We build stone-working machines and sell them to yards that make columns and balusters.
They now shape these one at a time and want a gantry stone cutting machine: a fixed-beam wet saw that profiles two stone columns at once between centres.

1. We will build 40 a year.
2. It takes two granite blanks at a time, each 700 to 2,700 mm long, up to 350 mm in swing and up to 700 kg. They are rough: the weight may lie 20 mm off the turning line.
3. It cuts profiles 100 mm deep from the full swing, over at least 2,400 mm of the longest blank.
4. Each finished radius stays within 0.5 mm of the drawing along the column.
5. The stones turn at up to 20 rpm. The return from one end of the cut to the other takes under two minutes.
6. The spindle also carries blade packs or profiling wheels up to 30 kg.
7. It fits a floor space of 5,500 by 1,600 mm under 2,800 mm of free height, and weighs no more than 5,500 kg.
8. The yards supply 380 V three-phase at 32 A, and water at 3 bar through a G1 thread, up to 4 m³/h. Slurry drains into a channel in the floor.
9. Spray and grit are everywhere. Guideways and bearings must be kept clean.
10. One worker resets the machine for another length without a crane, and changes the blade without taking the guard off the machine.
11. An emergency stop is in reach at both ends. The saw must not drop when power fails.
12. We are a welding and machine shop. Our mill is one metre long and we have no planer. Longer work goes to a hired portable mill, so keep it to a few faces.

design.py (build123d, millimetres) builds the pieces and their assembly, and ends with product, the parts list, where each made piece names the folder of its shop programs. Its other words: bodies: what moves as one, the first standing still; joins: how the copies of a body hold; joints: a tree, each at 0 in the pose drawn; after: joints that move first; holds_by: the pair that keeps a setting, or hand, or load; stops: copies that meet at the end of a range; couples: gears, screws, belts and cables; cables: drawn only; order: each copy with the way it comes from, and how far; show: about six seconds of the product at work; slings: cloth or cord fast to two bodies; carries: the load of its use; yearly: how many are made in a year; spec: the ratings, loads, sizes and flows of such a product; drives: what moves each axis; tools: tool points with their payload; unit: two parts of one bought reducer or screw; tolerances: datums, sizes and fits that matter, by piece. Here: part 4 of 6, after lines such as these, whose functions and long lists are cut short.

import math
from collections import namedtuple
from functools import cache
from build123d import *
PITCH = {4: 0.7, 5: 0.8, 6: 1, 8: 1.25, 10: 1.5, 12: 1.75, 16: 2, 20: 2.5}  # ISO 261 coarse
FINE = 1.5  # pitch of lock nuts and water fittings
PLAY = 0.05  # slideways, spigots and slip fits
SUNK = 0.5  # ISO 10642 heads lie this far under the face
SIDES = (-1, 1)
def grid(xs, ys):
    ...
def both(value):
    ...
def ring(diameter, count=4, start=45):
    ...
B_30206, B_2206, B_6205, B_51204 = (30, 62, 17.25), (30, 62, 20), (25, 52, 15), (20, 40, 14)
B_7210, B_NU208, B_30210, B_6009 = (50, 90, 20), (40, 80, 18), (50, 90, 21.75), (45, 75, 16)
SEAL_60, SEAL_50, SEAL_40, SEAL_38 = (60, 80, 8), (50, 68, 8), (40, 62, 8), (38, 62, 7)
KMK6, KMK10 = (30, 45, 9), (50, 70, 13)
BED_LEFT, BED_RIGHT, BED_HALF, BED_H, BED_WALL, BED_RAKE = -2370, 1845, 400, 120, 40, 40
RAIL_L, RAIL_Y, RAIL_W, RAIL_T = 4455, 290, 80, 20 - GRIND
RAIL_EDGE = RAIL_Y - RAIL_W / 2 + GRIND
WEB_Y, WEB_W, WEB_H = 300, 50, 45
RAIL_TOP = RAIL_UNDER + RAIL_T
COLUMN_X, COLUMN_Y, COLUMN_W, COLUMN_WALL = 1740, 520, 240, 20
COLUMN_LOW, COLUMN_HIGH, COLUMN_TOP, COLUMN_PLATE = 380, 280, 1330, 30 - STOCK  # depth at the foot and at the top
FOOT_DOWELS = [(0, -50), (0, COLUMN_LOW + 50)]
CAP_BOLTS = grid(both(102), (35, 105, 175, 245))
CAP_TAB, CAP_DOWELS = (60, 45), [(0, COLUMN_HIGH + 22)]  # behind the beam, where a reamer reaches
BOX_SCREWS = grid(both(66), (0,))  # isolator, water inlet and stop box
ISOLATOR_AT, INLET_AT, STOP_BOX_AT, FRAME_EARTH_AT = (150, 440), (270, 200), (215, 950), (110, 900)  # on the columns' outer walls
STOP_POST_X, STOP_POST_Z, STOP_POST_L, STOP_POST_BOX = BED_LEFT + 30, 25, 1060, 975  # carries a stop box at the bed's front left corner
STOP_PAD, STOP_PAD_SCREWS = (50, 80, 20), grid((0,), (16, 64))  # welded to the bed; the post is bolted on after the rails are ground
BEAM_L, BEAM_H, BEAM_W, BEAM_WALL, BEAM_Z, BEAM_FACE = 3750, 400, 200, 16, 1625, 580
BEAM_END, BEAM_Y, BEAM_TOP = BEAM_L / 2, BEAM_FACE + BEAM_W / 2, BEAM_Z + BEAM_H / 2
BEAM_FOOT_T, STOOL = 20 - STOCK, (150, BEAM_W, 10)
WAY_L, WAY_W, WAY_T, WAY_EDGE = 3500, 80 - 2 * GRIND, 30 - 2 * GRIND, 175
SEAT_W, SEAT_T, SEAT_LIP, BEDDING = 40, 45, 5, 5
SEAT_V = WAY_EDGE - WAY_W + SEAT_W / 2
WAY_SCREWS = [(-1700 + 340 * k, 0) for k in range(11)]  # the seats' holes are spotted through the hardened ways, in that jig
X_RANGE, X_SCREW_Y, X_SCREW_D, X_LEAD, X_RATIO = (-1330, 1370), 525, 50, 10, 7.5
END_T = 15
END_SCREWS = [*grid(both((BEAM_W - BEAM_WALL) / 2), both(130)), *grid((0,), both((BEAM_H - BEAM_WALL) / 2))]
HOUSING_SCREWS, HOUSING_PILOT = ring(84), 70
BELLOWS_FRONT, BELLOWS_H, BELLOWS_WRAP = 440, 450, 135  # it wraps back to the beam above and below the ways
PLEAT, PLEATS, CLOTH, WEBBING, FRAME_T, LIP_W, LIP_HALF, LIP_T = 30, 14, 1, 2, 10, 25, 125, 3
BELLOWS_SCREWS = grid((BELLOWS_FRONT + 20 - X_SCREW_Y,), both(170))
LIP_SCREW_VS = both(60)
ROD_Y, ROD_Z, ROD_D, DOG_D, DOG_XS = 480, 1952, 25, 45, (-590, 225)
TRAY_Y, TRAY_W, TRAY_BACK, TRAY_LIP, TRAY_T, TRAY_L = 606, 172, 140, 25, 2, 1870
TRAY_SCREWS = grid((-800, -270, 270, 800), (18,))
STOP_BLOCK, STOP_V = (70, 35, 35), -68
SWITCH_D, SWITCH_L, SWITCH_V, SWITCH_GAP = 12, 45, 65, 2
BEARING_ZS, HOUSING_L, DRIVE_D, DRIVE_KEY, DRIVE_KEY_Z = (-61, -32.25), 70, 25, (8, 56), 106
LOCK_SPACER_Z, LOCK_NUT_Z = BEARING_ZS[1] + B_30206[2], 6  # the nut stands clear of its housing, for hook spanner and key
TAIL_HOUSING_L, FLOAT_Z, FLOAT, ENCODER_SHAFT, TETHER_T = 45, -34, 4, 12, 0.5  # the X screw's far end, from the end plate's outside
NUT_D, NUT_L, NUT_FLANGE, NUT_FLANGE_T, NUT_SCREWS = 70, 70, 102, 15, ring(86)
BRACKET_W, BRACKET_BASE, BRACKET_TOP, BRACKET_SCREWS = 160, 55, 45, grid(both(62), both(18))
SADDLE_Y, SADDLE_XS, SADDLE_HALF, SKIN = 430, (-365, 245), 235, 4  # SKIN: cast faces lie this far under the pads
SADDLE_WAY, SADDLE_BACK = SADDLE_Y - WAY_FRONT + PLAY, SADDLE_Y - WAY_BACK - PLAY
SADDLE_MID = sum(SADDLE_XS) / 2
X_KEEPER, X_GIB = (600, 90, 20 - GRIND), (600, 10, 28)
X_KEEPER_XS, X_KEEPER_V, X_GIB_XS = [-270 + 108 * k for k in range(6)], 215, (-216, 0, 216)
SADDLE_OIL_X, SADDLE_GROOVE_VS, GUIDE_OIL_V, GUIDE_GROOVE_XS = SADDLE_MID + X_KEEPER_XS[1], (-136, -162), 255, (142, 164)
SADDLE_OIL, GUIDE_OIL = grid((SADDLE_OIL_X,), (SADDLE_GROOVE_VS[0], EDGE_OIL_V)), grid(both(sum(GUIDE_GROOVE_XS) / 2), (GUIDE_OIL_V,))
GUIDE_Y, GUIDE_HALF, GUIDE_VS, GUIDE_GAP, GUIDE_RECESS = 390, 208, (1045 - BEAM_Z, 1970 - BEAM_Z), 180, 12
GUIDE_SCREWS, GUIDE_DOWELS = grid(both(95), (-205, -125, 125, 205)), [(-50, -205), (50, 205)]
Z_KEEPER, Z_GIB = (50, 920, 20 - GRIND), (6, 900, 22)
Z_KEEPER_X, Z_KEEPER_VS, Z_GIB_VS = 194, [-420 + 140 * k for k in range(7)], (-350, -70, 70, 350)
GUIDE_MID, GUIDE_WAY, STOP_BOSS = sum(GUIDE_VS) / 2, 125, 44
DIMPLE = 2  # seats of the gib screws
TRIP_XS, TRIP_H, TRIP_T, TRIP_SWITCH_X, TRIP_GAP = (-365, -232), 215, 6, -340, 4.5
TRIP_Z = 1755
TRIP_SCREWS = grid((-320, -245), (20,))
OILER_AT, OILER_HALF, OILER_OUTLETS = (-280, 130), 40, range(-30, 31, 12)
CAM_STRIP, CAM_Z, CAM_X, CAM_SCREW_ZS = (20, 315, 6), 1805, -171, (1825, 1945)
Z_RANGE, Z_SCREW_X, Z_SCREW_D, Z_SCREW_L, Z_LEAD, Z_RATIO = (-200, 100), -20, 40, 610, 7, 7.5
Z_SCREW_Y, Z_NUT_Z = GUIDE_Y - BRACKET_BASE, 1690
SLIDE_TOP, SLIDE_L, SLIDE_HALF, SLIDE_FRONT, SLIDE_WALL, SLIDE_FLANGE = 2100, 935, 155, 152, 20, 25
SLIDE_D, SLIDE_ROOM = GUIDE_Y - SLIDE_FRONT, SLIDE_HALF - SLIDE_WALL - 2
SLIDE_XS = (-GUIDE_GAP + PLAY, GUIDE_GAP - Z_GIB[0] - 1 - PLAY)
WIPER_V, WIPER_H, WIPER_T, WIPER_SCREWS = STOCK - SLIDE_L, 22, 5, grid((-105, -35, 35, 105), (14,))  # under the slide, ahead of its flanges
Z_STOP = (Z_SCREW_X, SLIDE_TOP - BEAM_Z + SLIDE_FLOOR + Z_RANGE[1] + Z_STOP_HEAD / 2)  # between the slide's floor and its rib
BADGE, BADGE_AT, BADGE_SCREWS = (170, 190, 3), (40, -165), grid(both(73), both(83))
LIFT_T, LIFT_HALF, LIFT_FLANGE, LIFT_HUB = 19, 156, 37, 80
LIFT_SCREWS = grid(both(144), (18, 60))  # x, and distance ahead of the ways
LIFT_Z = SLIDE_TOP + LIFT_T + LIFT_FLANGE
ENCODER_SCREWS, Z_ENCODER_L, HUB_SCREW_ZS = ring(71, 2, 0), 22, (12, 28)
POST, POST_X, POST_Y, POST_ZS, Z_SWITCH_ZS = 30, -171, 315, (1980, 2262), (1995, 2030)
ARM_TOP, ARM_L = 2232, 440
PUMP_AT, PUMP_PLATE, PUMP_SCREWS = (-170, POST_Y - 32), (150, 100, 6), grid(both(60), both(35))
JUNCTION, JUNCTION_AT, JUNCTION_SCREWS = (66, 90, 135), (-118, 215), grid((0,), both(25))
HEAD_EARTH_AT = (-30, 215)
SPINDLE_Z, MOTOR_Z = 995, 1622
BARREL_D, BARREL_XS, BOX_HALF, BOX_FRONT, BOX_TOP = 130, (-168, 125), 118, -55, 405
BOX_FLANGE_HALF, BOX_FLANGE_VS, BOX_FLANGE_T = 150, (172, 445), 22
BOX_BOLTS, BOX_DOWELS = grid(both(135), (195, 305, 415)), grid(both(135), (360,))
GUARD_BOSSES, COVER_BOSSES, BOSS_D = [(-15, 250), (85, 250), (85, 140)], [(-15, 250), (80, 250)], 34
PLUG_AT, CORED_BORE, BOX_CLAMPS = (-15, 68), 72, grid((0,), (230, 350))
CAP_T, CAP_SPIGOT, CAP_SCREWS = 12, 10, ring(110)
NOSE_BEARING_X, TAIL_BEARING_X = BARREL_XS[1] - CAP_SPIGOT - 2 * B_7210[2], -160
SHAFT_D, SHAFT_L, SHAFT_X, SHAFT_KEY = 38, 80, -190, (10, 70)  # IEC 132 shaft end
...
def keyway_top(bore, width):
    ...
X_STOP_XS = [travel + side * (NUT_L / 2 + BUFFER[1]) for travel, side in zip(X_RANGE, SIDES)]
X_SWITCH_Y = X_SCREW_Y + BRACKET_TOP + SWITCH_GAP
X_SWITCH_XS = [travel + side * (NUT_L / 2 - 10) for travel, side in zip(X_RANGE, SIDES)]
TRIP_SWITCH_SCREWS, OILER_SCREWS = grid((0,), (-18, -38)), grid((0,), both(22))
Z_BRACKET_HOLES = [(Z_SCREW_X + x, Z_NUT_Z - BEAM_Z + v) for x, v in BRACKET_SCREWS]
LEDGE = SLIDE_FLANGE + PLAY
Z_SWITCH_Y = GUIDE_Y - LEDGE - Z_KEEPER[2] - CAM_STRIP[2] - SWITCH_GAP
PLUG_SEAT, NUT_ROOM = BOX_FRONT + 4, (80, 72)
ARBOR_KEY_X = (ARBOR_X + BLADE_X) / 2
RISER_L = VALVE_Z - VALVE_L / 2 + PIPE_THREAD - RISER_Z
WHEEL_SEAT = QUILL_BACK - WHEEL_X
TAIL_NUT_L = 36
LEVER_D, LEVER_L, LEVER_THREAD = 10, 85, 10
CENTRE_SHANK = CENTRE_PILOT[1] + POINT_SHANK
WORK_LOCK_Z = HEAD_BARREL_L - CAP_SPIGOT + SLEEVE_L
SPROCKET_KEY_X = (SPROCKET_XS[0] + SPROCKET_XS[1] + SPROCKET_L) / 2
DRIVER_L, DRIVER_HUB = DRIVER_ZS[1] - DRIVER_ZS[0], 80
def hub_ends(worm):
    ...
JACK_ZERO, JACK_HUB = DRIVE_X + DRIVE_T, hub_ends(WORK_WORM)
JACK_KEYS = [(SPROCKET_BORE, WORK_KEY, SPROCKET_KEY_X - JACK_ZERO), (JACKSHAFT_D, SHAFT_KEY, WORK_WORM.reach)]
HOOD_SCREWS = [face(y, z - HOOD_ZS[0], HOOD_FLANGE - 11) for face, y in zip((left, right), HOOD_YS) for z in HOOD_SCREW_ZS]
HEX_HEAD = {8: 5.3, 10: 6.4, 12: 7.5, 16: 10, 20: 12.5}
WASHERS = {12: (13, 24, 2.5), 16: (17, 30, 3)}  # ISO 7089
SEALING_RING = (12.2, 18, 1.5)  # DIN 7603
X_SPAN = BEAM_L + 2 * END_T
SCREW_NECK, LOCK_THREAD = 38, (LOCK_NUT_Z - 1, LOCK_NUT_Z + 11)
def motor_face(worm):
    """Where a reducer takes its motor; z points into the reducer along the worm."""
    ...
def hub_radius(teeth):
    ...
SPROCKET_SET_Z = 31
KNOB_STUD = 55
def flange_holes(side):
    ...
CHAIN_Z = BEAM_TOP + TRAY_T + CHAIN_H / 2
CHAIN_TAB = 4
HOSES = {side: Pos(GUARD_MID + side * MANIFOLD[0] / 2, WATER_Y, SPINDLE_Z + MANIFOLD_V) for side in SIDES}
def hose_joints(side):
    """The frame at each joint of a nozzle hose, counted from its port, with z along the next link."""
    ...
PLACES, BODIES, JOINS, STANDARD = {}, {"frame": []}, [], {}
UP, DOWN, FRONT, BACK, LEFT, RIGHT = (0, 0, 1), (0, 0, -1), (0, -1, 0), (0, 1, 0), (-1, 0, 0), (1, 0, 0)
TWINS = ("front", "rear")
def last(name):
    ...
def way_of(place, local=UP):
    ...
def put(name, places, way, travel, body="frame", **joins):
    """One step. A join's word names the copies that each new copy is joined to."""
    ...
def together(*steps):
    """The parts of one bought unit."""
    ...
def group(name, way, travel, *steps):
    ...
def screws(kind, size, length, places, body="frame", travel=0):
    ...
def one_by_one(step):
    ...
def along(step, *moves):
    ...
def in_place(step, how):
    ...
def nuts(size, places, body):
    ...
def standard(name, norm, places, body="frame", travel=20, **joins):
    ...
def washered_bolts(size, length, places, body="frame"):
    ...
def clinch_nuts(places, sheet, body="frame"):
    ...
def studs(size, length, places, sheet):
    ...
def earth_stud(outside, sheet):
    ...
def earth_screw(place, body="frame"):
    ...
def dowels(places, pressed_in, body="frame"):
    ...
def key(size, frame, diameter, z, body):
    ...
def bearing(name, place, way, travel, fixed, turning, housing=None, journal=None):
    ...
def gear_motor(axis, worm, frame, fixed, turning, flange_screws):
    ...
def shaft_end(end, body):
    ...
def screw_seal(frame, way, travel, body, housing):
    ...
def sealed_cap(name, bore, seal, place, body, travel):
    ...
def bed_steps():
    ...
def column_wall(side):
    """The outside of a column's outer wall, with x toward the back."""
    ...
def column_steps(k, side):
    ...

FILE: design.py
def beam_steps():
    seats = [front(0, BEAM_FACE, BEAM_Z) * Rot(0, 0, angle) * Pos(0, SEAT_V) for angle in (0, 180)]
    stops = [face(x, BEAM_FACE - STOP_BLOCK[1] / 2, BEAM_Z + STOP_V) for face, x in zip((right, left), X_STOP_XS)]
    feet = [Pos(x, COLUMN_Y, COLUMN_TOP) for x in both(COLUMN_X)]
    steps = [put("Beam", right(0, BEAM_Y, BEAM_Z), UP, 50), put("Way seat", seats, FRONT, 50, weld=["Beam-1"]), put("Stop block", stops, FRONT, 80, weld=["Beam-1"])]
    for k, foot in enumerate(feet, 1):
        steps += [put("Beam stool", foot * Pos(0, BEAM_Y - COLUMN_Y, BEAM_FOOT_T), DOWN, 50, weld=["Beam-1"]), put("Beam foot", foot, DOWN, 50, weld=[f"Beam stool-{k}"])]
    steps += [*[in_place(put("Way bedding", seat * up(SEAT_T), FRONT, 0, glue=[f"Way seat-{k}"]), "poured") for k, seat in enumerate(seats, 1)],
              *[put("Beam way", seat * up(SEAT_T + BEDDING), FRONT, 50, glue=[f"Way bedding-{k}"]) for k, seat in enumerate(seats, 1)],
              screws("Sunk screw", 12, 55, [place for way in PLACES["Beam way"] for place in on(way, WAY_SCREWS, WAY_T - SUNK)]),
              *[put("Buffer", stop, way_of(stop), 20) for stop in stops],
              put("Limit switch", [front(x, X_SWITCH_Y, BEAM_Z + SWITCH_V) for x in X_SWITCH_XS], FRONT, 50),
              standard("Switch nut", "ISO4035 M12x1", [front(x, BEAM_FACE, BEAM_Z + SWITCH_V) for x in X_SWITCH_XS])]
    return [*group("beam", UP, 100, *steps),
            along(screws("Hex bolt", 16, 40, [place for foot in feet for place in on(foot, CAP_BOLTS, BEAM_FOOT_T)]), (0, 0, 58), (0, -400, 0)),
            *[dowels(on(foot, FOOT_DOWELS, BED_H - COLUMN_TOP), f"Plinth-{k}") for k, foot in enumerate(feet, 1)],
            *[dowels(on(foot, CAP_DOWELS), f"Column cap-{k}") for k, foot in enumerate(feet, 1)]]


SADDLE, GUIDE, SLIDE = front(0, SADDLE_Y, BEAM_Z), front(0, GUIDE_Y, BEAM_Z), front(0, GUIDE_Y, SLIDE_TOP)
X_DRIVE, X_TAIL = left(-X_SPAN / 2, X_SCREW_Y, BEAM_Z), right(X_SPAN / 2, X_SCREW_Y, BEAM_Z)

Z_DRIVE = Pos(Z_SCREW_X, Z_SCREW_Y, LIFT_Z) * Rot(0, 0, 90)
X_NUT, Z_NUT = right(0, X_SCREW_Y, BEAM_Z) * Rot(0, 0, -90), Pos(Z_SCREW_X, Z_SCREW_Y, Z_NUT_Z) * Rot(0, 0, 180)
WORK_DRIVE = right(JACK_ZERO, 0, DRIVE_Z) * Rot(0, 0, 180)
TRIP = front(0, SADDLE_Y + SKIN, TRIP_Z)
KEEPER_PORTS = [GUIDE * face(x, GUIDE_OIL_V, LEDGE + Z_KEEPER[2] / 2) for face, x in zip((left, right), both(GUIDE_HALF))]
SAW, MOTOR, PANEL = right(0, 0, SPINDLE_Z), right(0, 0, MOTOR_Z), front(PANEL_X, PANEL_Y, PANEL_Z)


def saddle_steps():
    keepers = [back(SADDLE_MID, SADDLE_Y - SADDLE_BACK, BEAM_Z) * Rot(0, 0, angle) * Pos(0, X_KEEPER_V) for angle in (0, 180)]
    gib = SADDLE * Pos(SADDLE_MID, -WAY_EDGE - PLAY - X_GIB[1] / 2, (SADDLE_BACK + SADDLE_WAY) / 2)
    seat = WAY_EDGE + PLAY + X_GIB[1] / 2 - SADDLE_HALF + 4
    return [*group("saddle", FRONT, 150, put("Saddle", SADDLE, UP, 50, "saddle"), put("Nut bracket", X_NUT, BACK, 80, "saddle"),
                   screws("Cap screw", 12, 45, on(SADDLE, [(x, y) for y, x in BRACKET_SCREWS], -15), "saddle"),
                   put("Saddle gib", gib, BACK, 50, "saddle"), put("Oil fitting", on(SADDLE, SADDLE_OIL, -SKIN), FRONT, 20, "saddle"),
                   screws("Set screw", 10, 60, [gib * front(x, DIMPLE - X_GIB[1] / 2 - 60) for x in X_GIB_XS], "saddle"),
                   nuts(10, [gib * front(x, seat) for x in X_GIB_XS], "saddle")),
            *[put("Saddle keeper", keeper, way_of(keeper, BACK), 100, "saddle") for keeper in keepers],
            screws("Cap screw", 12, 40, [place for keeper in keepers for place in on(keeper, grid(X_KEEPER_XS, (0,)), X_KEEPER[2])], "saddle")]


def x_drive_steps():
    plates = [right(side * (BEAM_END + END_T / 2), X_SCREW_Y, BEAM_Z) for side in SIDES]
    tube = Pos(BEAM_Y - X_SCREW_Y, 0)
    return [*group("drive end", LEFT, 100, put("Drive end plate", plates[0], UP, 50), put("Screw housing", X_DRIVE, RIGHT, 30),
                   screws("Cap screw", 8, 30, on(X_DRIVE, HOUSING_SCREWS)),
                   bearing("Taper 30206", X_DRIVE * up(BEARING_ZS[0]), RIGHT, 40, "frame", "x screw", "Screw housing-1", "X screw-1"),
                   screw_seal(X_DRIVE, RIGHT, 20, "frame", "Screw housing-1")),
            screws("Cap screw", 8, 30, under(plates[0] * tube, END_SCREWS, -END_T / 2)),
            together(put("X screw", X_DRIVE, RIGHT, X_SPAN + 200, "x screw"), put("X nut", X_NUT, RIGHT, 0, "saddle")),
            screws("Cap screw", 8, 30, on(X_NUT, NUT_SCREWS, NUT_L / 2 + NUT_FLANGE_T), "saddle"),
            bearing("Taper 30206", X_DRIVE * up(BEARING_ZS[1]), LEFT, 220, "frame", "x screw", "Screw housing-1", "X screw-1"),
            put("Bearing spacer", X_DRIVE * up(LOCK_SPACER_Z), LEFT, 200, "x screw"), put("Lock nut KMK6", X_DRIVE * up(LOCK_NUT_Z), LEFT, 200, "x screw"),
            key(DRIVE_KEY, X_DRIVE, DRIVE_D, DRIVE_KEY_Z, "x screw"),
            *gear_motor("X", X_WORM, X_DRIVE, "frame", "x screw", ("Hex bolt", 10, 25, on(X_DRIVE, ring(X_WORM.bolts), X_WORM.flange_t))),
            *shaft_end(X_DRIVE * up(hub_ends(X_WORM)[1]), "x screw"),
            *group("tail end", RIGHT, 120, put("Tail end plate", plates[1], UP, 50), put("Tail housing", X_TAIL, LEFT, 30),
                   bearing("Ball 2206", X_TAIL * up(FLOAT_Z), LEFT, 50, "frame", "x screw", "Tail housing-1"),
                   together(put("X encoder", X_TAIL, RIGHT, 30), put("X encoder hub", X_TAIL, RIGHT, 30, "x screw")),
                   screws("Cap screw", 8, 30, [*on(X_TAIL, HOUSING_SCREWS[:1], TETHER_T), *on(X_TAIL, HOUSING_SCREWS[1:])]),
                   put("Beam grommet", X_TAIL * tube, RIGHT, 30, snap=["Tail end plate-1"])),
            screws("Cap screw", 8, 30, on(X_TAIL * tube, END_SCREWS)),
            screws("Set screw", 4, 4, [X_TAIL * back(0, ENCODER_SHAFT / 2 + 4, HUB_SCREW_ZS[0])], "x screw", 25)]


def guide_steps():
    rear = GUIDE_Y - SADDLE_Y
    return [*group("lift guide", FRONT, 80, put("Lift guide", GUIDE, UP, 50, "saddle"), put("Nut bracket", Z_NUT, FRONT, 50, "saddle"),
                   screws("Cap screw", 12, 45, under(GUIDE, Z_BRACKET_HOLES, rear + 15), "saddle"), screws("Cap screw", 16, 30, on(GUIDE, [Z_STOP]), "saddle"),
                   put("Oil fitting", under(GUIDE, GUIDE_OIL, rear + SKIN), BACK, 20, "saddle")),
            screws("Cap screw", 12, 45, on(GUIDE, GUIDE_SCREWS, -GUIDE_RECESS - 3), "saddle"), dowels(on(SADDLE, GUIDE_DOWELS), "Saddle-1", "saddle")]


def lift_steps():
    """For service the slide is let down on its stop and the lift plate unbolted; the drive then screws itself up out of its nut."""
    encoder, pump, junction = Z_DRIVE * up(-HOUSING_L) * FLIP, Pos(*PUMP_AT, POST_ZS[1]), Pos(*JUNCTION_AT, SLIDE_TOP)
    return [*group("lift drive", UP, 600, put("Lift plate", Pos(Z_SCREW_X, Z_SCREW_Y, SLIDE_TOP), UP, 50, "slide"),
                   put("Post", Pos(POST_X, POST_Y, POST_ZS[0]), LEFT, 50, "slide", weld=["Lift plate-1"]),
                   put("Chain arm", Pos(CHAIN_END_X, POST_Y, ARM_TOP), LEFT, 50, "slide", weld=["Post-1"]),
                   put("Pump plate", pump, UP, 50, "slide", weld=["Post-1"]),
                   put("Oil pump", pump * up(PUMP_PLATE[2]), UP, 50, "slide"), screws("Cap screw", 6, 16, under(pump, PUMP_SCREWS), "slide"),
                   put("Limit switch", [back(POST_X, Z_SWITCH_Y, z) for z in Z_SWITCH_ZS], FRONT, 50, "slide"),
                   standard("Switch nut", "ISO4035 M12x1", [front(POST_X, POST_Y - POST / 2, z) for z in Z_SWITCH_ZS], "slide"),
                   *earth_screw(Pos(*HEAD_EARTH_AT, SLIDE_TOP + LIFT_T) * Rot(0, 0, 180), "slide"),
                   put("Lift housing", Z_DRIVE, UP, 40, "slide"),
                   bearing("Taper 30206", Z_DRIVE * up(BEARING_ZS[0]), DOWN, 40, "slide", "z screw", "Lift housing-1", "Z screw-1"),
                   screw_seal(Z_DRIVE, DOWN, 20, "slide", "Lift housing-1"),
                   together(put("Z encoder", encoder, DOWN, 30, "slide"), put("Z encoder hub", encoder, DOWN, 30, "z screw")),
                   screws("Cap screw", 4, 30, on(encoder, ENCODER_SCREWS, Z_ENCODER_L), "slide"),
                   together(put("Z screw", Z_DRIVE, DOWN, 300, "z screw"), put("Z nut", Z_NUT, DOWN, 0, "saddle")),
                   screws("Set screw", 4, 4, [encoder * back(0, SCREW_NECK / 2 + 4, HUB_SCREW_ZS[1])], "z screw", 25),
                   bearing("Taper 30206", Z_DRIVE * up(BEARING_ZS[1]), UP, 220, "slide", "z screw", "Lift housing-1", "Z screw-1"),
                   put("Bearing spacer", Z_DRIVE * up(LOCK_SPACER_Z), UP, 200, "z screw"),
                   put("Lock nut KMK6", Z_DRIVE * up(LOCK_NUT_Z), UP, 200, "z screw"), key(DRIVE_KEY, Z_DRIVE, DRIVE_D, DRIVE_KEY_Z, "z screw"),
                   *gear_motor("Z", Z_WORM, Z_DRIVE, "slide", "z screw", ("Cap screw", 8, 70, under(Z_DRIVE, ring(Z_WORM.bolts), SLIDE_TOP - LIFT_Z))),
                   *shaft_end(Z_DRIVE * up(hub_ends(Z_WORM)[1]), "z screw"),
                   put("Junction box", junction * up(LIFT_T), FRONT, 120, "slide"), screws("Cap screw", 6, 30, under(junction, JUNCTION_SCREWS), "slide")),
            screws("Cap screw", 8, 30, on(Z_NUT, NUT_SCREWS, NUT_L / 2 + NUT_FLANGE_T), "saddle")]


def slide_steps():
    keepers = [GUIDE * Pos(0, GUIDE_MID, LEDGE) * Rot(0, 0, angle) * Pos(-Z_KEEPER_X, 0) for angle in (0, 180)]
    gib = GUIDE * Pos(SLIDE_XS[1] + PLAY + Z_GIB[0] / 2, GUIDE_MID, LEDGE / 2)
    wiper = SLIDE * front(0, WIPER_V)
    cam, badge = front(CAM_X, GUIDE_Y - LEDGE - Z_KEEPER[2], CAM_Z), SLIDE * Pos(*BADGE_AT, SLIDE_D - SKIN)
    return [along(put("Slide", SLIDE, FRONT, 0, "slide"), (0, 0, -140), (0, -300, 0)),
            put("Way wiper", wiper, DOWN, 150, "slide"), screws("Button screw", 5, 12, on(wiper, WIPER_SCREWS, WIPER_T), "slide"),
            put("Slide gib", gib, FRONT, 60, "saddle"),
            put("Left slide keeper", keepers[0], LEFT, 80, "saddle"), put("Right slide keeper", keepers[1], RIGHT, 80, "saddle"),
            screws("Sunk screw", 10, 40, [place for keeper in keepers for place in on(keeper, grid((0,), Z_KEEPER_VS), Z_KEEPER[2] - SUNK)], "saddle"),
            *[put("Oil fitting", port, way_of(port), 20, "saddle") for port in KEEPER_PORTS],
            screws("Set screw", 10, 40, [gib * right(Z_GIB[0] / 2 - DIMPLE + 40, v) for v in Z_GIB_VS], "saddle"),
            nuts(10, [GUIDE * right(GUIDE_HALF - 2, GUIDE_MID + v, LEDGE / 2) for v in Z_GIB_VS], "saddle"),
            screws("Hex bolt", 10, 40, [SLIDE * back(x, LIFT_T, z) for x, z in LIFT_SCREWS], "slide"),
            put("Limit cam", cam, LEFT, 80, "saddle"), screws("Sunk screw", 5, 16, on(cam, [(0, z - CAM_Z) for z in CAM_SCREW_ZS], CAM_STRIP[2] - SUNK), "saddle"),
            put("Name plate", badge, FRONT, 20, "slide"), screws("Button screw", 5, 12, on(badge, BADGE_SCREWS, BADGE[2]), "slide")]


def spindle_steps():
    nose, seat, plug = SAW * up(BARREL_XS[1]), front(0, SLIDE_FRONT, SPINDLE_Z), SAW * left(PLUG_SEAT, PLUG_AT[1], PLUG_AT[0])
    wall = front(0, BOX_FRONT + BOX_HALF * math.tan(math.radians(1)), SPINDLE_Z)
    return [*group("spindle box", FRONT, 80, put("Spindle box", SAW, UP, 50, "slide"),
                   *group("saw spindle", RIGHT, 420, put("Saw spindle", SAW, UP, 50, "blade"),
                          *[bearing("Angular 7210", SAW * up(NOSE_BEARING_X + k * B_7210[2]), LEFT, 400, "slide", "blade", None, "Saw spindle-1") for k in (1, 0)],
                          put("Lock nut KMK10", SAW * up(NOSE_BEARING_X) * FLIP, LEFT, 360, "blade")),
                   *sealed_cap("Bearing cap", B_7210[1], SEAL_60, nose, "slide", 200), screws("Cap screw", 6, 25, on(nose, CAP_SCREWS, CAP_T), "slide"),
                   bearing("Roller NU208", SAW * up(TAIL_BEARING_X), LEFT, 150, "slide", "blade", "Spindle box-1", "Saw spindle-1"),
                   put("Pulley sleeve", SAW * up(SHAFT_X), LEFT, 130, "blade"),
                   put("Sealing ring", plug, FRONT, 20, "slide"), screws("Cap screw", 12, 16, [plug * up(SEALING_RING[2])], "slide"),
                   put("Blanking plug", on(wall, BOX_CLAMPS), FRONT, 20, "slide", press=["Spindle box-1"])),
            screws("Cap screw", 12, 40, on(seat, BOX_BOLTS, BOX_FLANGE_T), "slide"), dowels(on(seat, BOX_DOWELS), "Slide-1", "slide")]


def belt_drive_steps():
    plate, cover, tail = front(0, SLIDE_FRONT, MOTOR_Z), SAW * up(COVER_X), SAW * up(BARREL_XS[0]) * FLIP
    anvil = SPINDLE_Z + BOX_FLANGE_VS[1] - (JACK_X + BOX_HALF - 9) * math.tan(math.radians(1))
    steps = [*group("motor plate", FRONT, 60, put("Motor plate", plate, UP, 50, "slide"),
                    standard("Thin nut M10", "ISO4035 M10", [plate * front(JACK_X, -MOTOR_PLATE[1] / 2, MOTOR_PLATE[2] / 2)], "slide"),
                    screws("Hex bolt", 10, 80, [Pos(JACK_X, SLIDE_FRONT - MOTOR_PLATE[2] / 2, anvil + HEX_HEAD[10]) * FLIP], "slide")),
             *washered_bolts(12, 40, on(plate, MOTOR_BOLTS, MOTOR_PLATE[2]), "slide"),
             together(put("Saw motor", MOTOR, FRONT, 100, "slide"), put("Saw rotor", MOTOR, FRONT, 100, "saw rotor")),
             screws("Hex bolt", 10, 35, on(plate, MOTOR_FEET, MOTOR_PLATE[2] + MOTOR_FOOT), "slide"),
             *sealed_cap("Pulley cap", B_NU208[1], SEAL_50, tail, "slide", 130),
             *group("cover back", LEFT, 120, put("Belt cover back", cover, UP, 50, "slide"),
                    put("Cover post", on(cover, COVER_POSTS, -COVER_BACK - COVER_RIM / 2), LEFT, 30, "slide"), screws("Hex bolt", 8, 16, on(cover, COVER_POSTS), "slide")),
             screws("Cap screw", 6, 25, on(tail, CAP_SCREWS, CAP_T + COVER_BACK), "slide"), screws("Hex bolt", 8, 16, under(cover, COVER_BOSSES, -COVER_BACK), "slide")]
    for axis, body in ((SAW, "blade"), (MOTOR, "saw rotor")):
        end = axis * up(SHAFT_X - PULLEY_W)
        steps += [key(SHAFT_KEY, axis, SHAFT_D, SHAFT_X - SHAFT_L / 2, body), put("Pulley", end, LEFT, 100, body), *shaft_end(end * FLIP, body)]
    rims = [cover * up(-COVER_BACK - COVER_RIM / 2) * Rot(0, angle, 0) for angle in (0, 180)]
    # The endless belts are not wound: with the motor let down, each is laid in one pulley's groove and over the other's rim, which takes
    # 1631 of its 1651 mm; then the motor is jacked up
    return [*steps, in_place(put("Belt", [SAW * up(SHAFT_X - PULLEY_W + z) for z in GROOVE_ZS], LEFT, 0, "slide"), "wound"),
            *group("belt cover", LEFT, 130, put("Belt cover face", cover * up(-COVER_W), UP, 50, "slide"),
                   *[put("Belt cover rim", rim, RIGHT, 120, "slide", weld=["Belt cover face-1"]) for rim in rims]),
            screws("Hex bolt", 8, 16, under(cover, COVER_POSTS, -COVER_W), "slide")]


VALVE, RIM_JET = Pos(GUARD_MID, WATER_Y, VALVE_Z), back(JET_X, WATER_Y + MANIFOLD[2] / 2, SPINDLE_Z + MANIFOLD_V)


def blade_steps():
    guard, door = SAW * up(GUARD_X), SAW * up(GUARD_X + GUARD_W - GUARD_T)
    flap, water = front(GUARD_MID, GUARD_HALF, SPINDLE_Z + FLAP_V), front(GUARD_MID, -GUARD_HALF, SPINDLE_Z + MANIFOLD_V)
    steps = [*group("guard", RIGHT, 200, put("Guard back", guard, UP, 50, "slide"), put("Guard rim", SAW * up(GUARD_MID), RIGHT, 50, "slide", weld=["Guard back-1"]),
                    put("Lug", on(door, GUARD_LUGS), RIGHT, 30, "slide", weld=["Guard rim-1"]),
                    put("Pipe stay", front(GUARD_MID, STAY_Y, PIPE_TOP), UP, 30, "slide", weld=["Guard rim-1"]),
                    clinch_nuts(on(flap, FLAP_SCREWS, GUARD_T), "Guard rim-1", "slide"), clinch_nuts(under(water, MANIFOLD_SCREWS, -GUARD_T), "Guard rim-1", "slide"),
                    put("Splash flap", flap, BACK, 20, "slide"), put("Flap strip", flap * up(-FLAP[2]), BACK, 20, "slide"),
                    screws("Button screw", 6, 16, under(flap, FLAP_SCREWS, -FLAP[2] - GUARD_T), "slide")),
             screws("Hex bolt", 8, 16, on(guard, GUARD_BOSSES, GUARD_T), "slide"),
             key(ARBOR_KEY, SAW, ARBOR_D, ARBOR_KEY_X, "blade"), put("Blade seat", SAW * up(BLADE_X), RIGHT, 180, "blade"),
             put("Blade", SAW * up(BLADE_X), RIGHT, 150, "blade"), put("Pressure disc", SAW * up(BLADE_X + BLADE_T), RIGHT, 150, "blade"),
             *[put("Arbor spacer", SAW * up(ARBOR_NUT_X - k * SPACER_L), RIGHT, 130, "blade") for k in (2, 1)],
             put("Blade nut", SAW * up(ARBOR_NUT_X), RIGHT, 40, "blade"),
             put("Guard door", door, RIGHT, 50, "slide"), screws("Button screw", 6, 12, on(door, GUARD_LUGS, GUARD_T), "slide"),
             *group("manifold", FRONT, 600, put("Manifold plate", water, UP, 50, "slide"),
                    put("Water manifold", water * up(MANIFOLD_PLATE[2] + MANIFOLD[2] / 2), FRONT, 30, "slide", weld=["Manifold plate-1"]),
                    put("Rim jet", RIM_JET, BACK, 20, "slide"), put("Water riser", Pos(GUARD_MID, WATER_Y, RISER_Z), UP, 30, "slide"),
                    together(put("Valve body", VALVE, UP, 30, "slide"), put("Valve ball", VALVE, UP, 30, "valve")),
                    put("Water pipe", Pos(GUARD_MID, WATER_Y, FEED_Z), UP, 30, "slide")),
             put("Hose union", back(GUARD_MID, PIPE_END, PIPE_TOP), BACK, 30, "slide"),
             screws("Button screw", 6, 12, on(water, MANIFOLD_SCREWS, MANIFOLD_PLATE[2]), "slide")]
    for name, (side, hose) in zip(("Left", "Right"), HOSES.items()):
        steps.append(together(put("Hose nipple", hose * Rot(0, 90 * side, 0), (side, 0, 0), 15, "slide"), put(f"{name} nozzle hose", hose, UP, 0, "slide"),
                              put("Nozzle", hose * hose_joints(side)[-1], UP, 0, "slide")))
    return steps


def pedestal_steps(name, x, length, ends, barrel_x, body):
    sole = [f"{name} sole-1"]
    steps = [put(f"{name} sole", Pos(x, 0, RAIL_TOP), UP, 50, body),
             *[put(end, right(x + at, 0, PEDESTAL_Z), UP, 50, body, weld=sole) for end, at in zip(ends, (0, length - PEDESTAL_END))]]
    walls = [last(end) for end in ends]
    return [*steps, put(f"{name} top", Pos(x, 0, WORK_Z - PEDESTAL_DROP), UP, 50, body, weld=walls),
            put(f"{name} barrel", [right(barrel_x, y, WORK_Z) for y in both(WORK_Y)], UP, 100, body, weld=walls),
            *[put(f"{name} side", front(x, side * (PEDESTAL_HALF + PEDESTAL_SIDE / 2), PEDESTAL_Z), (0, side, 0), 50, body, weld=[*sole, *walls]) for side in SIDES]]


def quill_steps(k, y):
    twin, axis = TWINS[k - 1], right(0, y, WORK_Z)
    quill, wheel, centre = f"{twin} quill", f"{twin} handwheel", f"{twin} centre"
    nose, rear, cap = axis * up(QUILL_X), left(QUILL_BACK, y, WORK_Z), left(TAIL_BARREL_X, y, WORK_Z)
    lock, floor = cap * up(TAIL_CAP_L) * Rot(0, 0, -15), WORK_Z + QUILL_D / 2 - QUILL_SLOT
    taper, ball = (nose * up(z) for z in CENTRE_BEARING_ZS)
    # The taper bearing comes apart: its cup is pressed into the quill, and its cone onto the loose centre.
    return [*group(quill, RIGHT, 560, put("Quill", nose, UP, 50, quill),
                   bearing("Ball 6205", ball, RIGHT, 110, quill, centre, f"Quill-{k}", f"Live centre-{k}"),
                   put("Taper 30206 outer", taper, RIGHT, 110, quill, press=[f"Quill-{k}"]),
                   *group(centre, RIGHT, 110, put("Live centre", nose, UP, 50, centre), put("Taper 30206 inner", taper, LEFT, 110, centre, press=[f"Live centre-{k}"])),
                   put("Lip seal 40", nose * up(-SEAL_40[2]), RIGHT, 70, quill, press=[f"Quill-{k}"]),
                   bearing("Thrust 51204", rear * up(-COLLAR_T - B_51204[2]), LEFT, 30, quill, wheel), put("Quill screw", rear, LEFT, 30, wheel),
                   put("Quill retainer", rear, LEFT, 290, quill), screws("Cap screw", 6, 20, on(rear, RETAINER_SCREWS, RETAINER_T), quill)),
            put("Quill wiper", axis * up(TAIL_BARREL_X + TAIL_BARREL_L - QUILL_WIPER[2]), RIGHT, 80, "tailstock", press=[f"Tailstock barrel-{k}"]),
            put("Grease nipple", Pos(GREASE_X, y, WORK_Z + BARREL_D / 2), UP, 20, "tailstock"),
            screws("Set screw", 10, 25, [Pos(GUIDE_SCREW_X, y, floor + 25.5)], "tailstock", 35), put("Clamp knob", Pos(KNOB_X, y, floor), UP, 40, "tailstock"),
            put("Tailstock cap", cap, LEFT, 250, "tailstock"), screws("Cap screw", 6, 25, on(cap, CAP_SCREWS, TAIL_CAP_T), "tailstock"),
            put("Lock ring", lock, LEFT, 190, f"{twin} lock"),
            put("Lock lever", lock * right(LOCK_RING[0] / 2 - LEVER_THREAD, 0, LOCK_RING[1] / 2), way_of(lock, RIGHT), 15, f"{twin} lock"),
            key(WHEEL_KEY, rear, WHEEL_BORE, WHEEL_SEAT + WHEEL_HUB / 2, wheel), put("Handwheel", rear * up(WHEEL_SEAT), LEFT, 70, wheel),
            standard("Washer M12", "ISO7089 M12", [rear * up(WHEEL_SEAT + WHEEL_HUB)], wheel, 25),
            standard("Handwheel nut", "ISO7040 M12", [rear * up(WHEEL_SEAT + WHEEL_HUB + WASHERS[12][2])], wheel, 25)]


def tailstock_steps():
    sole = Pos(TAIL_X, 0, RAIL_TOP)
    guides = [sole * Pos(TONGUE_X, 0, -TONGUE[2] / 2) * Rot(0, 0, angle) for angle in (180, 0)]
    gibs = [guide * Pos(0, RAIL_EDGE - PLAY / 2 - TAIL_GIB[1] / 2) for guide in guides]
    return [*group("tailstock", LEFT, 800, *pedestal_steps("Tailstock", TAIL_X, TAIL_L, ("Tailstock end", "Pedestal face"), TAIL_BARREL_X, "tailstock"),
                   put("Sole tongue", [guide * Pos(0, TONGUE_Y) for guide in guides], DOWN, 30, "tailstock", weld=["Tailstock sole-1"]),
                   put("Tailstock gib", gibs, DOWN, 30, "tailstock"),
                   *[screws("Set screw", 8, 25, [gib * front(x, DIMPLE - TAIL_GIB[1] / 2 - 25) for x in TAIL_GIB_XS], "tailstock") for gib in gibs],
                   *quill_steps(1, -WORK_Y), *quill_steps(2, WORK_Y), *washered_bolts(16, 65, on(sole, TAIL_BOLTS, SOLE_T), "tailstock"),
                   put("Clamp bar", on(sole, [(x, 0) for x, _ in TAIL_BOLTS[1:3]], -RAIL_T), DOWN, 40, "tailstock")),
            *one_by_one(along(screws("Cap screw", 12, 20, [back(x, WEB_W / 2 - WEB_Y, BED_H + WEB_H / 2) for x in TAIL_STOP_XS]), (0, WEB_Y, 0), (0, 0, 100)))]


def keyed_set_screw(frame, bore, width, z, body):
    return screws("Set screw", 8, 12, [frame * right(keyway_top(bore, width) - 0.3 + 12, 0, z)], body, 70)


def work_spindle_steps(k, y):
    body, axis = f"{TWINS[k - 1]} spindle", right(HEAD_BARREL_X, y, WORK_Z)
    fits, driver = ("frame", body, f"Headstock barrel-{k}", f"Work spindle-{k}"), axis * up(DRIVER_ZS[0])
    return [bearing("Taper 30210", axis * up(HEAD_BEARING_ZS[0]), LEFT, 50, *fits), put("Work spindle", axis, LEFT, 400, body),
            bearing("Taper 30210", axis * up(HEAD_BEARING_ZS[1]), RIGHT, 170, *fits), put("Seal sleeve", axis * up(HEAD_BARREL_L - CAP_SPIGOT), RIGHT, 140, body),
            *sealed_cap("Bearing cap", B_30210[1], SEAL_60, axis * FLIP, "frame", 110), screws("Cap screw", 6, 25, on(axis * FLIP, CAP_SCREWS, CAP_T)),
            *sealed_cap("Bearing cap", B_30210[1], SEAL_60, axis * up(HEAD_BARREL_L), "frame", 140),
            put("Lock nut KMK10", axis * up(WORK_LOCK_Z), RIGHT, 110, body),
            key(NOSE_KEY, axis, NOSE_D, sum(DRIVER_ZS) / 2, body), put("Driver plate", driver, LEFT, 80, body),
            keyed_set_screw(driver, NOSE_D, NOSE_KEY[0], DRIVER_L / 2 + 5, body), put("Driver point", under(driver, POINTS), LEFT, 25, body),
            put("Driver centre", driver * FLIP, LEFT, 40, body)]


HOOD = right(HOOD_X, 0, HOOD_ZS[0])


def work_drive_steps():
    wall, plate = right(HEAD_X + HEAD_L, 0, DRIVE_Z), right(DRIVE_X, 0, DRIVE_Z)
    smalls, larges = [WORK_DRIVE * up(x - JACK_ZERO) for x in SPROCKET_XS], [right(x, y, WORK_Z) for x, y in zip(SPROCKET_XS, both(WORK_Y))]
    steps = [*group("hood back", RIGHT, 130, put("Hood back", Pos(HOOD_X, 0, HOOD_ZS[0]) * Rot(0, 0, -90), UP, 50),
                    *[clinch_nuts([HOOD * place * up(-HOOD_T - HOOD_BACK) * FLIP], "Hood back-1") for place in HOOD_SCREWS],
                    put("Hood grommet", left(HOOD_X, *HOOD_GLAND), LEFT, 20, snap=["Hood back-1"])),
             screws("Cap screw", 6, 25, [place for y in both(WORK_Y) for place in on(right(HOOD_X + HOOD_BACK, y, WORK_Z), CAP_SCREWS)]),
             put("Drive post", on(wall, DRIVE_POSTS), RIGHT, 80)]
    for twin, y, large in zip(TWINS, both(WORK_Y), larges):
        body = f"{twin} spindle"
        steps += [key(WORK_KEY, right(0, y, WORK_Z), SPROCKET_BORE, SPROCKET_KEY_X, body), put("Spindle sprocket", large, RIGHT, 100, body),
                  keyed_set_screw(large, SPROCKET_BORE, WORK_KEY[0], SPROCKET_SET_Z, body)]
    unit = [put("Drive plate", plate, UP, 50),
            *gear_motor("Work", WORK_WORM, WORK_DRIVE, "frame", "jackshaft", ("Hex bolt", 10, 25, on(WORK_DRIVE, ring(WORK_WORM.bolts), WORK_WORM.flange_t))),
            *group("jackshaft", LEFT, 220, put("Jackshaft", WORK_DRIVE, UP, 50, "jackshaft"),
                   bearing("Ball 6009", plate, RIGHT, 220, "frame", "jackshaft", "Drive plate-1", "Jackshaft-1"),
                   *[key(size, WORK_DRIVE, diameter, z, "jackshaft") for diameter, size, z in JACK_KEYS]),
            *shaft_end(WORK_DRIVE * up(JACK_HUB[1]), "jackshaft")]
    for small in reversed(smalls):
        unit += [put("Drive sprocket", small, LEFT, 100, "jackshaft"), keyed_set_screw(small, SPROCKET_BORE, WORK_KEY[0], SPROCKET_SET_Z, "jackshaft")]
    chains = [right(x + TOOTH_Z, 0, DRIVE_Z) * Rot(0, 0, math.degrees(math.atan2(WORK_Z - DRIVE_Z, y))) for x, y in zip(SPROCKET_XS, both(WORK_Y))]
    return [*steps, *group("work drive", RIGHT, 150, *unit), *washered_bolts(16, 40, on(plate, DRIVE_POSTS, DRIVE_T)),
            *[in_place(put("Roller chain", chain, UP, 0), "wound") for chain in chains]]


def headstock_steps():
    return [*group("headstock", UP, 100, *pedestal_steps("Headstock", HEAD_X, HEAD_L, ("Pedestal face", "Headstock end"), HEAD_BARREL_X, "frame"),
                   *work_spindle_steps(1, -WORK_Y), *work_spindle_steps(2, WORK_Y)),
            *[along(screws("Hex bolt", 16, 35, [Pos(HEAD_X + x, y, PEDESTAL_Z)]), (0, 0, 80), (0, -y / 4, 0), (HEAD_SOLE, 0, 0)) for x, y in HEAD_BOLTS],
            *[dowels([Pos(HEAD_X + x, y, RAIL_TOP)], f"{twin.title()} bed rail-1") for twin, (x, y) in zip(TWINS, HEAD_DOWELS)],
            *work_drive_steps(),
            *group("hood", RIGHT, 400, put("Hood", HOOD, UP, 50), put("Hood end", HOOD * up(HOOD_L - HOOD_T), RIGHT, 30, weld=["Hood-1"]),
                   put("Hood floor", Pos(HOOD_X, 0, HOOD_ZS[0]), DOWN, 30, weld=["Hood-1"])),
            *[screws("Button screw", 6, 12, [HOOD * place for place in places]) for places in (HOOD_SCREWS[:2], HOOD_SCREWS[2:])]]

def cover_steps():
    steps = []
    for side, name, x in zip(SIDES, ("Left", "Right"), SADDLE_XS):
        place, end = right(x, BELLOWS_FRONT, BEAM_Z), right(side * X_SPAN / 2, X_SCREW_Y, BEAM_Z)
        flanges = together(put(f"{name} bellows outer flange", place, FRONT, 160), put(f"{name} bellows inner flange", place, FRONT, 160, "saddle"))
        steps += [together(flanges, *[put(f"{name} bellows{part}", place, FRONT, 160, glue=flanges["put"]) for part in ("", " binding")]),
                  screws("Cap screw", 6, 25, (under, on)[side > 0](end, BELLOWS_SCREWS)),
                  screws("Button screw", 6, 12, on(SADDLE, grid((x - side * LIP_W / 2,), LIP_SCREW_VS), LIP_T - SKIN), "saddle")]
    rod, switch, oiler = right(0, ROD_Y, ROD_Z), TRIP * Pos(TRIP_SWITCH_X, ROD_Z - TRIP_Z, TRIP_T), TRIP * Pos(*OILER_AT, TRIP_T)
    return [*steps, put("Chain tray", [right(x, TRAY_Y, BEAM_TOP) for x in both(BEAM_END / 2)], BACK, 200),
            screws("Button screw", 6, 12, [place for x in both(BEAM_END / 2) for place in on(Pos(x, TRAY_Y, BEAM_TOP + TRAY_T), TRAY_SCREWS)]),
            # The drag chain is counted with the frame, though its links roll and its upper end rides on the slide
            put("Drag chain", front(CHAIN_FIXED_X, CHAIN_Y, CHAIN_Z), UP, 200),
            screws("Cap screw", 6, 16, on(Pos(CHAIN_FIXED_X, CHAIN_Y, BEAM_TOP + TRAY_T), grid((0,), CHAIN_SCREW_YS), CHAIN_TAB)),
            screws("Cap screw", 6, 16, on(Pos(CHAIN_END_X, CHAIN_Y, ARM_TOP), grid((0,), CHAIN_SCREW_YS), CHAIN_TAB), "slide"),
            *group("trip rod", BACK, 100, put("Trip rod", rod, UP, 50), *[put("Trip dog", rod * up(x), way, BEAM_END) for x, way in zip(DOG_XS, (LEFT, RIGHT))],
                   screws("Set screw", 8, 12, [Pos(x, ROD_Y, ROD_Z + ROD_D / 2 + 12) for x in DOG_XS])),
            *[screws("Hex bolt", 10, 30, [face(x, ROD_Y, ROD_Z)]) for face, x in zip((left, right), both(X_SPAN / 2))],
            put("Trip plate", TRIP, LEFT, 180, "saddle"), screws("Hex bolt", 8, 20, on(TRIP, TRIP_SCREWS, TRIP_T), "saddle"),
            put("Trip switch", switch, FRONT, 40, "saddle"), screws("Cap screw", 5, 25, on(switch, TRIP_SWITCH_SCREWS, 20), "saddle"),
            put("Oil distributor", oiler, FRONT, 20, "saddle"), screws("Cap screw", 5, 20, on(oiler, OILER_SCREWS, 14), "saddle")]


PANEL_BACK = PANEL * up(PANEL_T - PANEL_D)
DOOR_EARTH, FRAME_EARTH = PANEL * Pos(*DOOR_EARTH_AT) * FLIP, column_wall(1) * Pos(*FRAME_EARTH_AT)
FAN, FILTER = (right(PANEL_X + PANEL_W / 2, PANEL_Y + FAN_Y, PANEL_Z + v) for v in FAN_VS)
WALL_BOXES = {"Isolator": column_wall(1) * Pos(*ISOLATOR_AT), "Water inlet": column_wall(1) * Pos(*INLET_AT), "Stop box": column_wall(-1) * Pos(*STOP_BOX_AT) * Rot(0, 180, 0)}
STOP_POST = front(STOP_POST_X, -BED_HALF - STOP_PAD[2], STOP_POST_Z)
POST_BOX = STOP_POST * Pos(0, STOP_POST_BOX, POST) * Rot(0, 0, 90)


def panel_steps():
    case, entry, face = right(PANEL_X, PANEL_Y, PANEL_Z), PANEL * Pos(0, ENTRY_V, -PANEL_D), PANEL * up(FASCIA[2])
    walls, rails = ["Panel case-1", "Panel left side-1", "Panel right side-1"], on(PANEL_BACK, grid((0,), DIN_VS))
    hinges = [Pos(PANEL_X - PANEL_W / 2, PANEL_Y, PANEL_Z + v) * Pos(*HINGE_AT) for v in HINGE_VS]
    latches = [right(PANEL_X + PANEL_W / 2, PANEL_Y, PANEL_Z + v) for v in HINGE_VS]
    shell = [put("Panel case", case, UP, 50),
             *[put(name[:-2], case * up(side * (PANEL_W - PANEL_T) / 2), (side, 0, 0), 30, weld=walls[:1]) for name, side in zip(walls[1:], SIDES)],
             put("Panel sole", Pos(PANEL_X, PANEL_Y, PANEL_Z + PANEL_T), FRONT, 280, weld=walls),
             put("Door frame", PANEL * up(-CASE_FRONT), FRONT, 30, weld=walls), put("Hinge pin", hinges, LEFT, 20, weld=walls[1:2]),
             clinch_nuts([place for latch in latches for place in under(latch, LATCH_SCREWS, -PANEL_T)], walls[2]),
             studs(5, 8, [place for rail in rails for place in on(rail, DIN_SCREWS, -PANEL_T)], walls[0]), put("DIN rail", rails, FRONT, 280),
             nuts(5, [place for rail in rails for place in on(rail, DIN_SCREWS, 1)], "frame"), *earth_stud(PANEL * Pos(*EARTH_AT, -PANEL_D), walls[0]),
             put("Cable entry", entry, BACK, 20), screws("Button screw", 5, 20, under(entry, ENTRY_SCREWS, -ENTRY[2])), nuts(5, on(entry, ENTRY_SCREWS, PANEL_T), "frame")]
    door = [put("Panel door", PANEL, UP, 50), put("Hinge socket", hinges, BACK, 20, weld=["Panel door-1"]), *earth_stud(DOOR_EARTH, "Panel door-1"),
            put("Door gasket", PANEL * up(-PANEL_T), BACK, 50, glue=["Panel door-1"]), put("Panel fascia", PANEL, FRONT, 20, glue=["Panel door-1"]),
            *[put(name, on(face, points), FRONT, 60) for name, points in (("Speed knob", KNOBS), ("Stop button", [STOP_AT]), ("Red button", RED_BUTTONS),
                                                                          ("Green button", GREEN_BUTTONS), ("Black button", BLACK_BUTTONS))],
            put("Button nut", under(PANEL, CONTROLS, -PANEL_T), BACK, 60),
            *[together(put(name, place, FRONT, 60, snap=["Panel door-1"]), *[put(f"{kind} {part}", place, FRONT, 60, glue=[last(name)]) for part in ("glass", "gasket")])
              for name, kind, points in (("Text display", "Display", [DISPLAY_AT]), ("Readout", "Readout", READOUTS)) for place in on(face, points)]]
    # The door is hung open on its pins, swung shut and latched; its swing is no joint here
    built, hung = group("panel door", UP, HINGE_PIN[1] + 5, *door)
    steps = [*group("panel", FRONT, 300, *shell),
             screws("Hex bolt", 10, 25, [Pos(PANEL_X + x, COLUMN_Y - PANEL_ARM[1] / 2, PANEL_Z + PANEL_T + PANEL_SOLE[2]) for x in PANEL_BOLTS]),
             *[put(name, on(PANEL_BACK, [(x, DIN_VS[row]) for x, row in places], DIN_H), FRONT, 280, snap=[f"DIN rail-{places[0][1] + 1}"]) for name, (_, places) in GEAR.items()],
             put("Filter fan", FAN, RIGHT, 60, snap=walls[2:]), put("Outlet filter", FILTER, RIGHT, 60, snap=walls[2:]),
             built, {**hung, "turn": {"at": list(hinges[0].position), "axis": list(DOWN), "angle": 90}}, put("Door latch", latches, RIGHT, 20),
             screws("Button screw", 6, 12, [place for latch in latches for place in on(latch, LATCH_SCREWS, PANEL_T)]), *earth_screw(FRAME_EARTH)]
    steps += [put("Stop post", STOP_POST, FRONT, 50), screws("Cap screw", 12, 45, on(STOP_POST, STOP_PAD_SCREWS, POST))]
    for name, place in [*WALL_BOXES.items(), ("Stop box", POST_BOX)]:
        steps += [put(name, place, way_of(place), 20), screws("Cap screw", 6, 16, on(place, BOX_SCREWS, 4))]
    return steps


ORDER = [*bed_steps(), *column_steps(1, -1), *column_steps(2, 1), *beam_steps(), *saddle_steps(), *x_drive_steps(), *guide_steps(), *lift_steps(),
         *slide_steps(), *spindle_steps(), *belt_drive_steps(), *blade_steps(), *headstock_steps(), *tailstock_steps(), *cover_steps(), *panel_steps()]


# ================================================================ materials, finishes and bought units
STEEL, S355, SHEET, IRON, C45, ALLOY = "mild steel S235", "structural steel S355", "steel DC01", "cast iron", "steel C45", "alloy steel 42CrMo4"
BRONZE, STAINLESS, LIGHT_ALLOY = "phosphor bronze", "stainless steel 304", "aluminium 5052-H32"
WHITE, BLUE, PRIMER, GREY, OLIVE, DARK, TEAL = (f"{colour} paint" for colour in ("#e9eaef", "#3159a6", "#a52c1c", "#c9cdcb", "#bcc0b6", "#33261f", "#2b6577"))
SILVER, BLACK, ORANGE, RED = "#a9abad paint", "black plastic", "#f06a1a plastic", "#c0202a plastic"
MADE = {
    (STEEL, BLUE): ["Bed wall", "Bed end", "Left deck", "Right deck", "Rail web", "Plinth", "Plinth wall", "Rear girder", "Bed tie", "Bed foot",
                    "Tailstock sole", "Sole tongue", "Post pad", "Stop post"],
    (S355, BLUE): ["Front bed rail", "Rear bed rail", "Clamp bar"],
    (STEEL, PRIMER): ["Well wall", "Bed rib"],
    (STEEL, WHITE): ["Column foot", "Column front", "Column inner side", "Column left side", "Column right side", "Column back", "Column cap", "Panel arm",
                     "Beam stool", "Beam foot", "Way seat", "Stop block", "Drive end plate", "Tail end plate", "Trip rod", "Trip dog", "Trip plate",
                     "Nut bracket", "Post", "Chain arm", "Pump plate", "Motor plate", "Belt cover back", "Limit cam", "Pedestal face",
                     "Tailstock end", "Headstock end", "Tailstock top", "Headstock top", "Tailstock side", "Headstock side", "Headstock sole",
                     "Drive plate", "Lock ring"],
    (S355, WHITE): ["Beam", "Lift plate", "Tailstock barrel", "Headstock barrel"],
    (IRON, WHITE): ["Saddle", "Lift guide", "Slide", "Spindle box", "Tailstock cap", "Saddle keeper"],
    (C45, WHITE): ["Screw housing", "Tail housing", "Lift housing", "Bearing cap", "Pulley cap", "Left slide keeper", "Right slide keeper", "Driver plate"],
    (SHEET, WHITE): ["Chain tray", "Belt cover rim", "Belt cover face"],
    (SHEET, GREY): ["Hood", "Hood back", "Hood end", "Hood floor"],
    (SHEET, OLIVE): ["Panel case", "Panel left side", "Panel right side", "Panel door"],
    (STEEL, OLIVE): ["Panel sole", "Door frame"],
    (SHEET, DARK): ["Guard back", "Guard rim", "Guard door"],
    (STEEL, DARK): ["Lug", "Flap strip", "Pipe stay"],
    (C45, DARK): ["Blade seat", "Pressure disc"],
    (C45, "steel"): ["Beam way", "Quill screw", "Jackshaft", "Pulley sleeve", "Seal sleeve", "Bearing spacer"],
    (C45, "chrome"): ["Quill"],
    (ALLOY, "steel"): ["Saw spindle", "Work spindle", "Live centre", "Driver point", "Driver centre"],
    (STEEL, "zinc steel"): ["End washer", "Cover post", "Quill retainer", "Arbor spacer"],
    (C45, "zinc steel"): ["Lock lever", "Drive post"],
    (IRON, "blackened steel"): ["Pulley"],
    (BRONZE, "bronze"): ["Saddle gib", "Slide gib", "Tailstock gib"],
    (STAINLESS, "stainless steel"): ["Manifold plate", "Water manifold", "Water riser", "Water pipe"],
    (LIGHT_ALLOY, "aluminium"): ["Name plate", "Panel fascia"],
    ("rubber EPDM", "#7d858c rubber"): ["Splash flap"],
    ("foam", "black rubber"): ["Door gasket"],
}


def thread(diameter, start, end, pitch=None, male=False, frame=Location()):
    a, b = (list((frame * up(z)).position) for z in (start, end))
    return {"male": male, "d": diameter, "pitch": pitch or PITCH[diameter], "from": a, "to": b}


def tapped(diameter, depth, places):
    return [thread(diameter, 0, depth, frame=place) for place in places]


# Threads by which made pieces screw together
PLANNED = {
    "Quill screw": [thread(QUILL_THREAD, 20, WHEEL_SEAT, QUILL_PITCH, True)],
    "Tailstock cap": [thread(QUILL_THREAD, TAIL_CAP_L - TAIL_NUT_L, TAIL_CAP_L, QUILL_PITCH)],
    "Lock ring": [thread(QUILL_THREAD, 0, LOCK_RING[1], QUILL_PITCH), thread(LEVER_D, QUILL_THREAD / 2, LOCK_RING[0] / 2, frame=right(0, 0, LOCK_RING[1] / 2))],
    "Lock lever": [thread(LEVER_D, 0, LEVER_THREAD + 2, male=True)],
    "Driver point": [thread(16, -POINT_SHANK, -4, male=True)],
    "Driver plate": tapped(16, DRIVER_T, on(up(0), POINTS)),
    "Driver centre": [thread(16, -CENTRE_SHANK, -CENTRE_PILOT[1] - 4, male=True)],
    "Work spindle": [thread(16, DRIVER_ZS[0] + CENTRE_PILOT[1] + 2, DRIVER_ZS[0] + CENTRE_SHANK + 4)],
    "Drive post": [thread(16, -DRIVE_POST_SHANK, -4, male=True)],
    "Headstock end": tapped(16, PEDESTAL_END, on(Pos(0, DRIVE_Z - PEDESTAL_Z), DRIVE_POSTS)),
    "Water manifold": [thread(PIPE_D, -PIPE_THREAD, 0, FINE, frame=back(0, MANIFOLD[1] / 2))],
    "Water riser": [thread(PIPE_D, 0, 15, FINE, True), thread(PIPE_D, RISER_L - 15, RISER_L, FINE, True)],
    "Water pipe": [thread(PIPE_D, 0, 15, FINE, True), thread(PIPE_D, -15, 0, FINE, True, back(0, PIPE_END - WATER_Y, PIPE_TOP - FEED_Z))],
}


def unit(title, *parts):
    """A bought unit. Each part is (name, finish, grams), then its threads if it has any."""
    return {name: {"bought": title, "finish": finish, "grams": grams, **({"threads": threads[0]} if threads else {})} for name, finish, grams, *threads in parts}


def made_of(material, pieces):
    return {name: {**piece, "material": material} for name, piece in pieces.items()}


def rings(name, title, grams):
    return unit(title, (f"{name} outer", "steel", round(0.6 * grams)), (f"{name} inner", "steel", round(0.4 * grams)))


def geared(axis, worm, ratio, motor, finishes, grams):
    """A worm gear motor; finishes and grams are those of the reducer and of the motor. Its output flange is drilled to order."""
    threads = tapped(10, B5_T, on(motor_face(worm), B5_BOLTS)) + (tapped(8, worm.flange_t, on(up(0), ring(worm.bolts))) if worm is Z_WORM else [])
    return unit(f"worm reducer NMRV0{worm.centres} {ratio}:1 with {motor}, 1400 rpm", (f"{axis} reducer", finishes[0], round(0.6 * grams[0]), threads),
                (f"{axis} worm wheel", "bronze", round(0.28 * grams[0])), (f"{axis} worm", "steel", round(0.12 * grams[0])),
                (f"{axis} motor", finishes[1], round(0.75 * grams[1])), (f"{axis} rotor", "steel", round(0.25 * grams[1])))


def screw_threads(worm):
    end = hub_ends(worm)[1] - 1
    return [thread(KMK6[0], *LOCK_THREAD, FINE, True), thread(12, end - 28, end)]


def bellows(name, side):
    title = f"{name.lower()} way bellows, coated fabric, 450 high, 170 to 3000 long, flanges with steel thread inserts"
    return {**made_of("fabric", unit(title, (f"{name} bellows", "#1d1d22 rubber", 2600), (f"{name} bellows binding", "#dcdce0 plastic", 130))),
            **made_of("PVC", unit(title, (f"{name} bellows inner flange", "#1d1d22 plastic", 370),
                               (f"{name} bellows outer flange", "#dcdce0 plastic", 340, tapped(6, FRAME_T, flange_holes(side)))))}


BUTTON_THREAD = [thread(BUTTON_D, -14, 0, 1, True)]
DISPLAY_UNIT, READOUT_UNIT = "text display with keys, 24 V 4 W, front IP65", "panel meter 24 V, four digits, front IP65"
BOUGHT = {
    **unit("copper sealing ring DIN 7603 12 x 18 x 1.5", ("Sealing ring", "copper", 2)),
    **unit("ribbed polyethylene blanking plug for a 6.6 hole", ("Blanking plug", "#e9eaef plastic", 0.4)),
    **unit("push-in fitting M8 for 4 mm tube", ("Oil fitting", "brass", 9, [thread(8, -9, 0, male=True)])),
    **unit("grease nipple DIN 71412 A M8", ("Grease nipple", "zinc steel", 5, [thread(8, -6, 0, male=True)])),
    **made_of("rubber NBR", unit("way wiper seal strip 22 x 5 with steel back, 352 long", ("Way wiper", "black rubber", 110))),
    **made_of("rubber NBR", unit("steel-cased rod wiper seal 80 x 90 x 7/10", ("Quill wiper", "black rubber", 30))),
    **rings("Ball 6009", "ball bearing 6009-2RS C3", 250),
    **unit("thrust ball bearing 51204", ("Thrust 51204 outer", "steel", 28), ("Thrust 51204 inner", "steel", 52)),
    **rings("Taper 30206", "taper roller bearing 30206", 230), **rings("Taper 30210", "taper roller bearing 30210", 540),
    **rings("Ball 2206", "self-aligning ball bearing 2206-2RS", 260), **rings("Ball 6205", "ball bearing 6205-2RS C3", 130),
    **rings("Angular 7210", "angular contact ball bearing 7210 B", 470), **rings("Roller NU208", "cylindrical roller bearing NU208 C3", 400),
    **{name: {"bought": "shaft seal DIN 3760 AS {} x {} x {}".format(*size), "material": "rubber NBR", "finish": "black rubber", "grams": 25}
       for name, size in (("Lip seal 60", SEAL_60), ("Lip seal 50", SEAL_50), ("Lip seal 40", SEAL_40), ("Lip seal 38", SEAL_38))},
    **unit("self-locking shaft nut KMK6, M30 x 1.5", ("Lock nut KMK6", "steel", 45, [thread(KMK6[0], 0, KMK6[2], FINE)])),
    **unit("self-locking shaft nut KMK10, M50 x 1.5", ("Lock nut KMK10", "steel", 150, [thread(KMK10[0], 0, KMK10[2], FINE)])),
    **unit("thin hexagon nut DIN 439 M42 x 2", ("Blade nut", "zinc steel", 370, [thread(ARBOR_THREAD, 0, ARBOR_THREAD / 2, ARBOR_PITCH)])),
    **made_of("resin", unit("steel-filled epoxy resin for chocking machine joints, 150 MPa in compression", ("Way bedding", "#6b6e72 plastic", 1370))),
    **made_of("rubber NR", unit("rubber buffer 25 x 25 with M8 stud", ("Buffer", "black rubber", 25, [thread(8, -12, 0, male=True)]))),
    **unit("lead screw Tr50 x 10 with machined ends and self-lubricating bronze flange nut", ("X screw", "steel", 49000, screw_threads(X_WORM)), ("X nut", "bronze", 2100)),
    **unit("lead screw Tr40 x 7, self-locking, with machined end and self-lubricating bronze flange nut", ("Z screw", "steel", 5600, screw_threads(Z_WORM)), ("Z nut", "bronze", 2600)),
    **geared("X", X_WORM, X_RATIO, "induction motor IEC 80 B5, 380 V 0.75 kW 2 A", (SILVER, SILVER), (6800, 11000)),
    **geared("Z", Z_WORM, Z_RATIO, "brake motor IEC 80 B5, 380 V 0.75 kW 2 A, spring brake 8 N m", (WHITE, GREY), (4200, 15000)),
    **geared("Work", WORK_WORM, WORK_RATIO, "induction motor IEC 90L B5, 380 V 1.5 kW 3.7 A", (SILVER, TEAL), (14000, 17000)),
    **unit("induction motor IEC 132M B3, 380 V 7.5 kW 15.4 A, 1440 rpm", ("Saw motor", TEAL, 58000),
           ("Saw rotor", "steel", 20000, [thread(12, SHAFT_X - SHAFT_L, SHAFT_X - SHAFT_L + 26)])),
    **made_of("rubber CR", unit("V-belt B65, of a matched set of four", ("Belt", "black rubber", 320))),
    **unit("segmented diamond saw blade 500 x 3.6 x 50", ("Blade", "#6f7478 paint", 5500)),
    **unit("sprocket 16B-1, 14 teeth, bore 45 keyed", ("Drive sprocket", "blackened steel", 2000, [thread(8, 27, hub_radius(TEETH[0]), frame=right(0, 0, SPROCKET_SET_Z))])),
    **unit("sprocket 16B-1, 21 teeth, bore 45 keyed", ("Spindle sprocket", "blackened steel", 5500, [thread(8, 27, hub_radius(TEETH[1]), frame=right(0, 0, SPROCKET_SET_Z))])),
    **unit("roller chain 16B-1, 42 links, greased", ("Roller chain", "blackened steel", 2900)),
    **unit("spoked handwheel DIN 950, 200, bore 18 keyed", ("Handwheel", "chrome", 1400)),
    **unit("clamping knob with steel stud M10 x 55", ("Clamp knob", RED, 55, [thread(10, 0, KNOB_STUD, male=True)])),
    **bellows("Left", -1), **bellows("Right", 1),
    **unit("cable drag chain, nylon, 35 x 90 inside, R75, with dividers, end brackets and strain-relief combs", ("Drag chain", "#2a2622 plastic", 2600)),
    **unit("ball valve DN15, M20 x 1.5 ports", ("Valve body", "brass", 220, [thread(PIPE_D, side * (VALVE_L / 2 - PIPE_THREAD - 2), side * VALVE_L / 2, FINE) for side in SIDES]),
           ("Valve ball", "#14183a plastic", 70)),
    **unit("compression union M20 x 1.5 for 25 mm hose", ("Hose union", "brass", 110, [thread(PIPE_D, -PIPE_THREAD, 2, FINE)])),
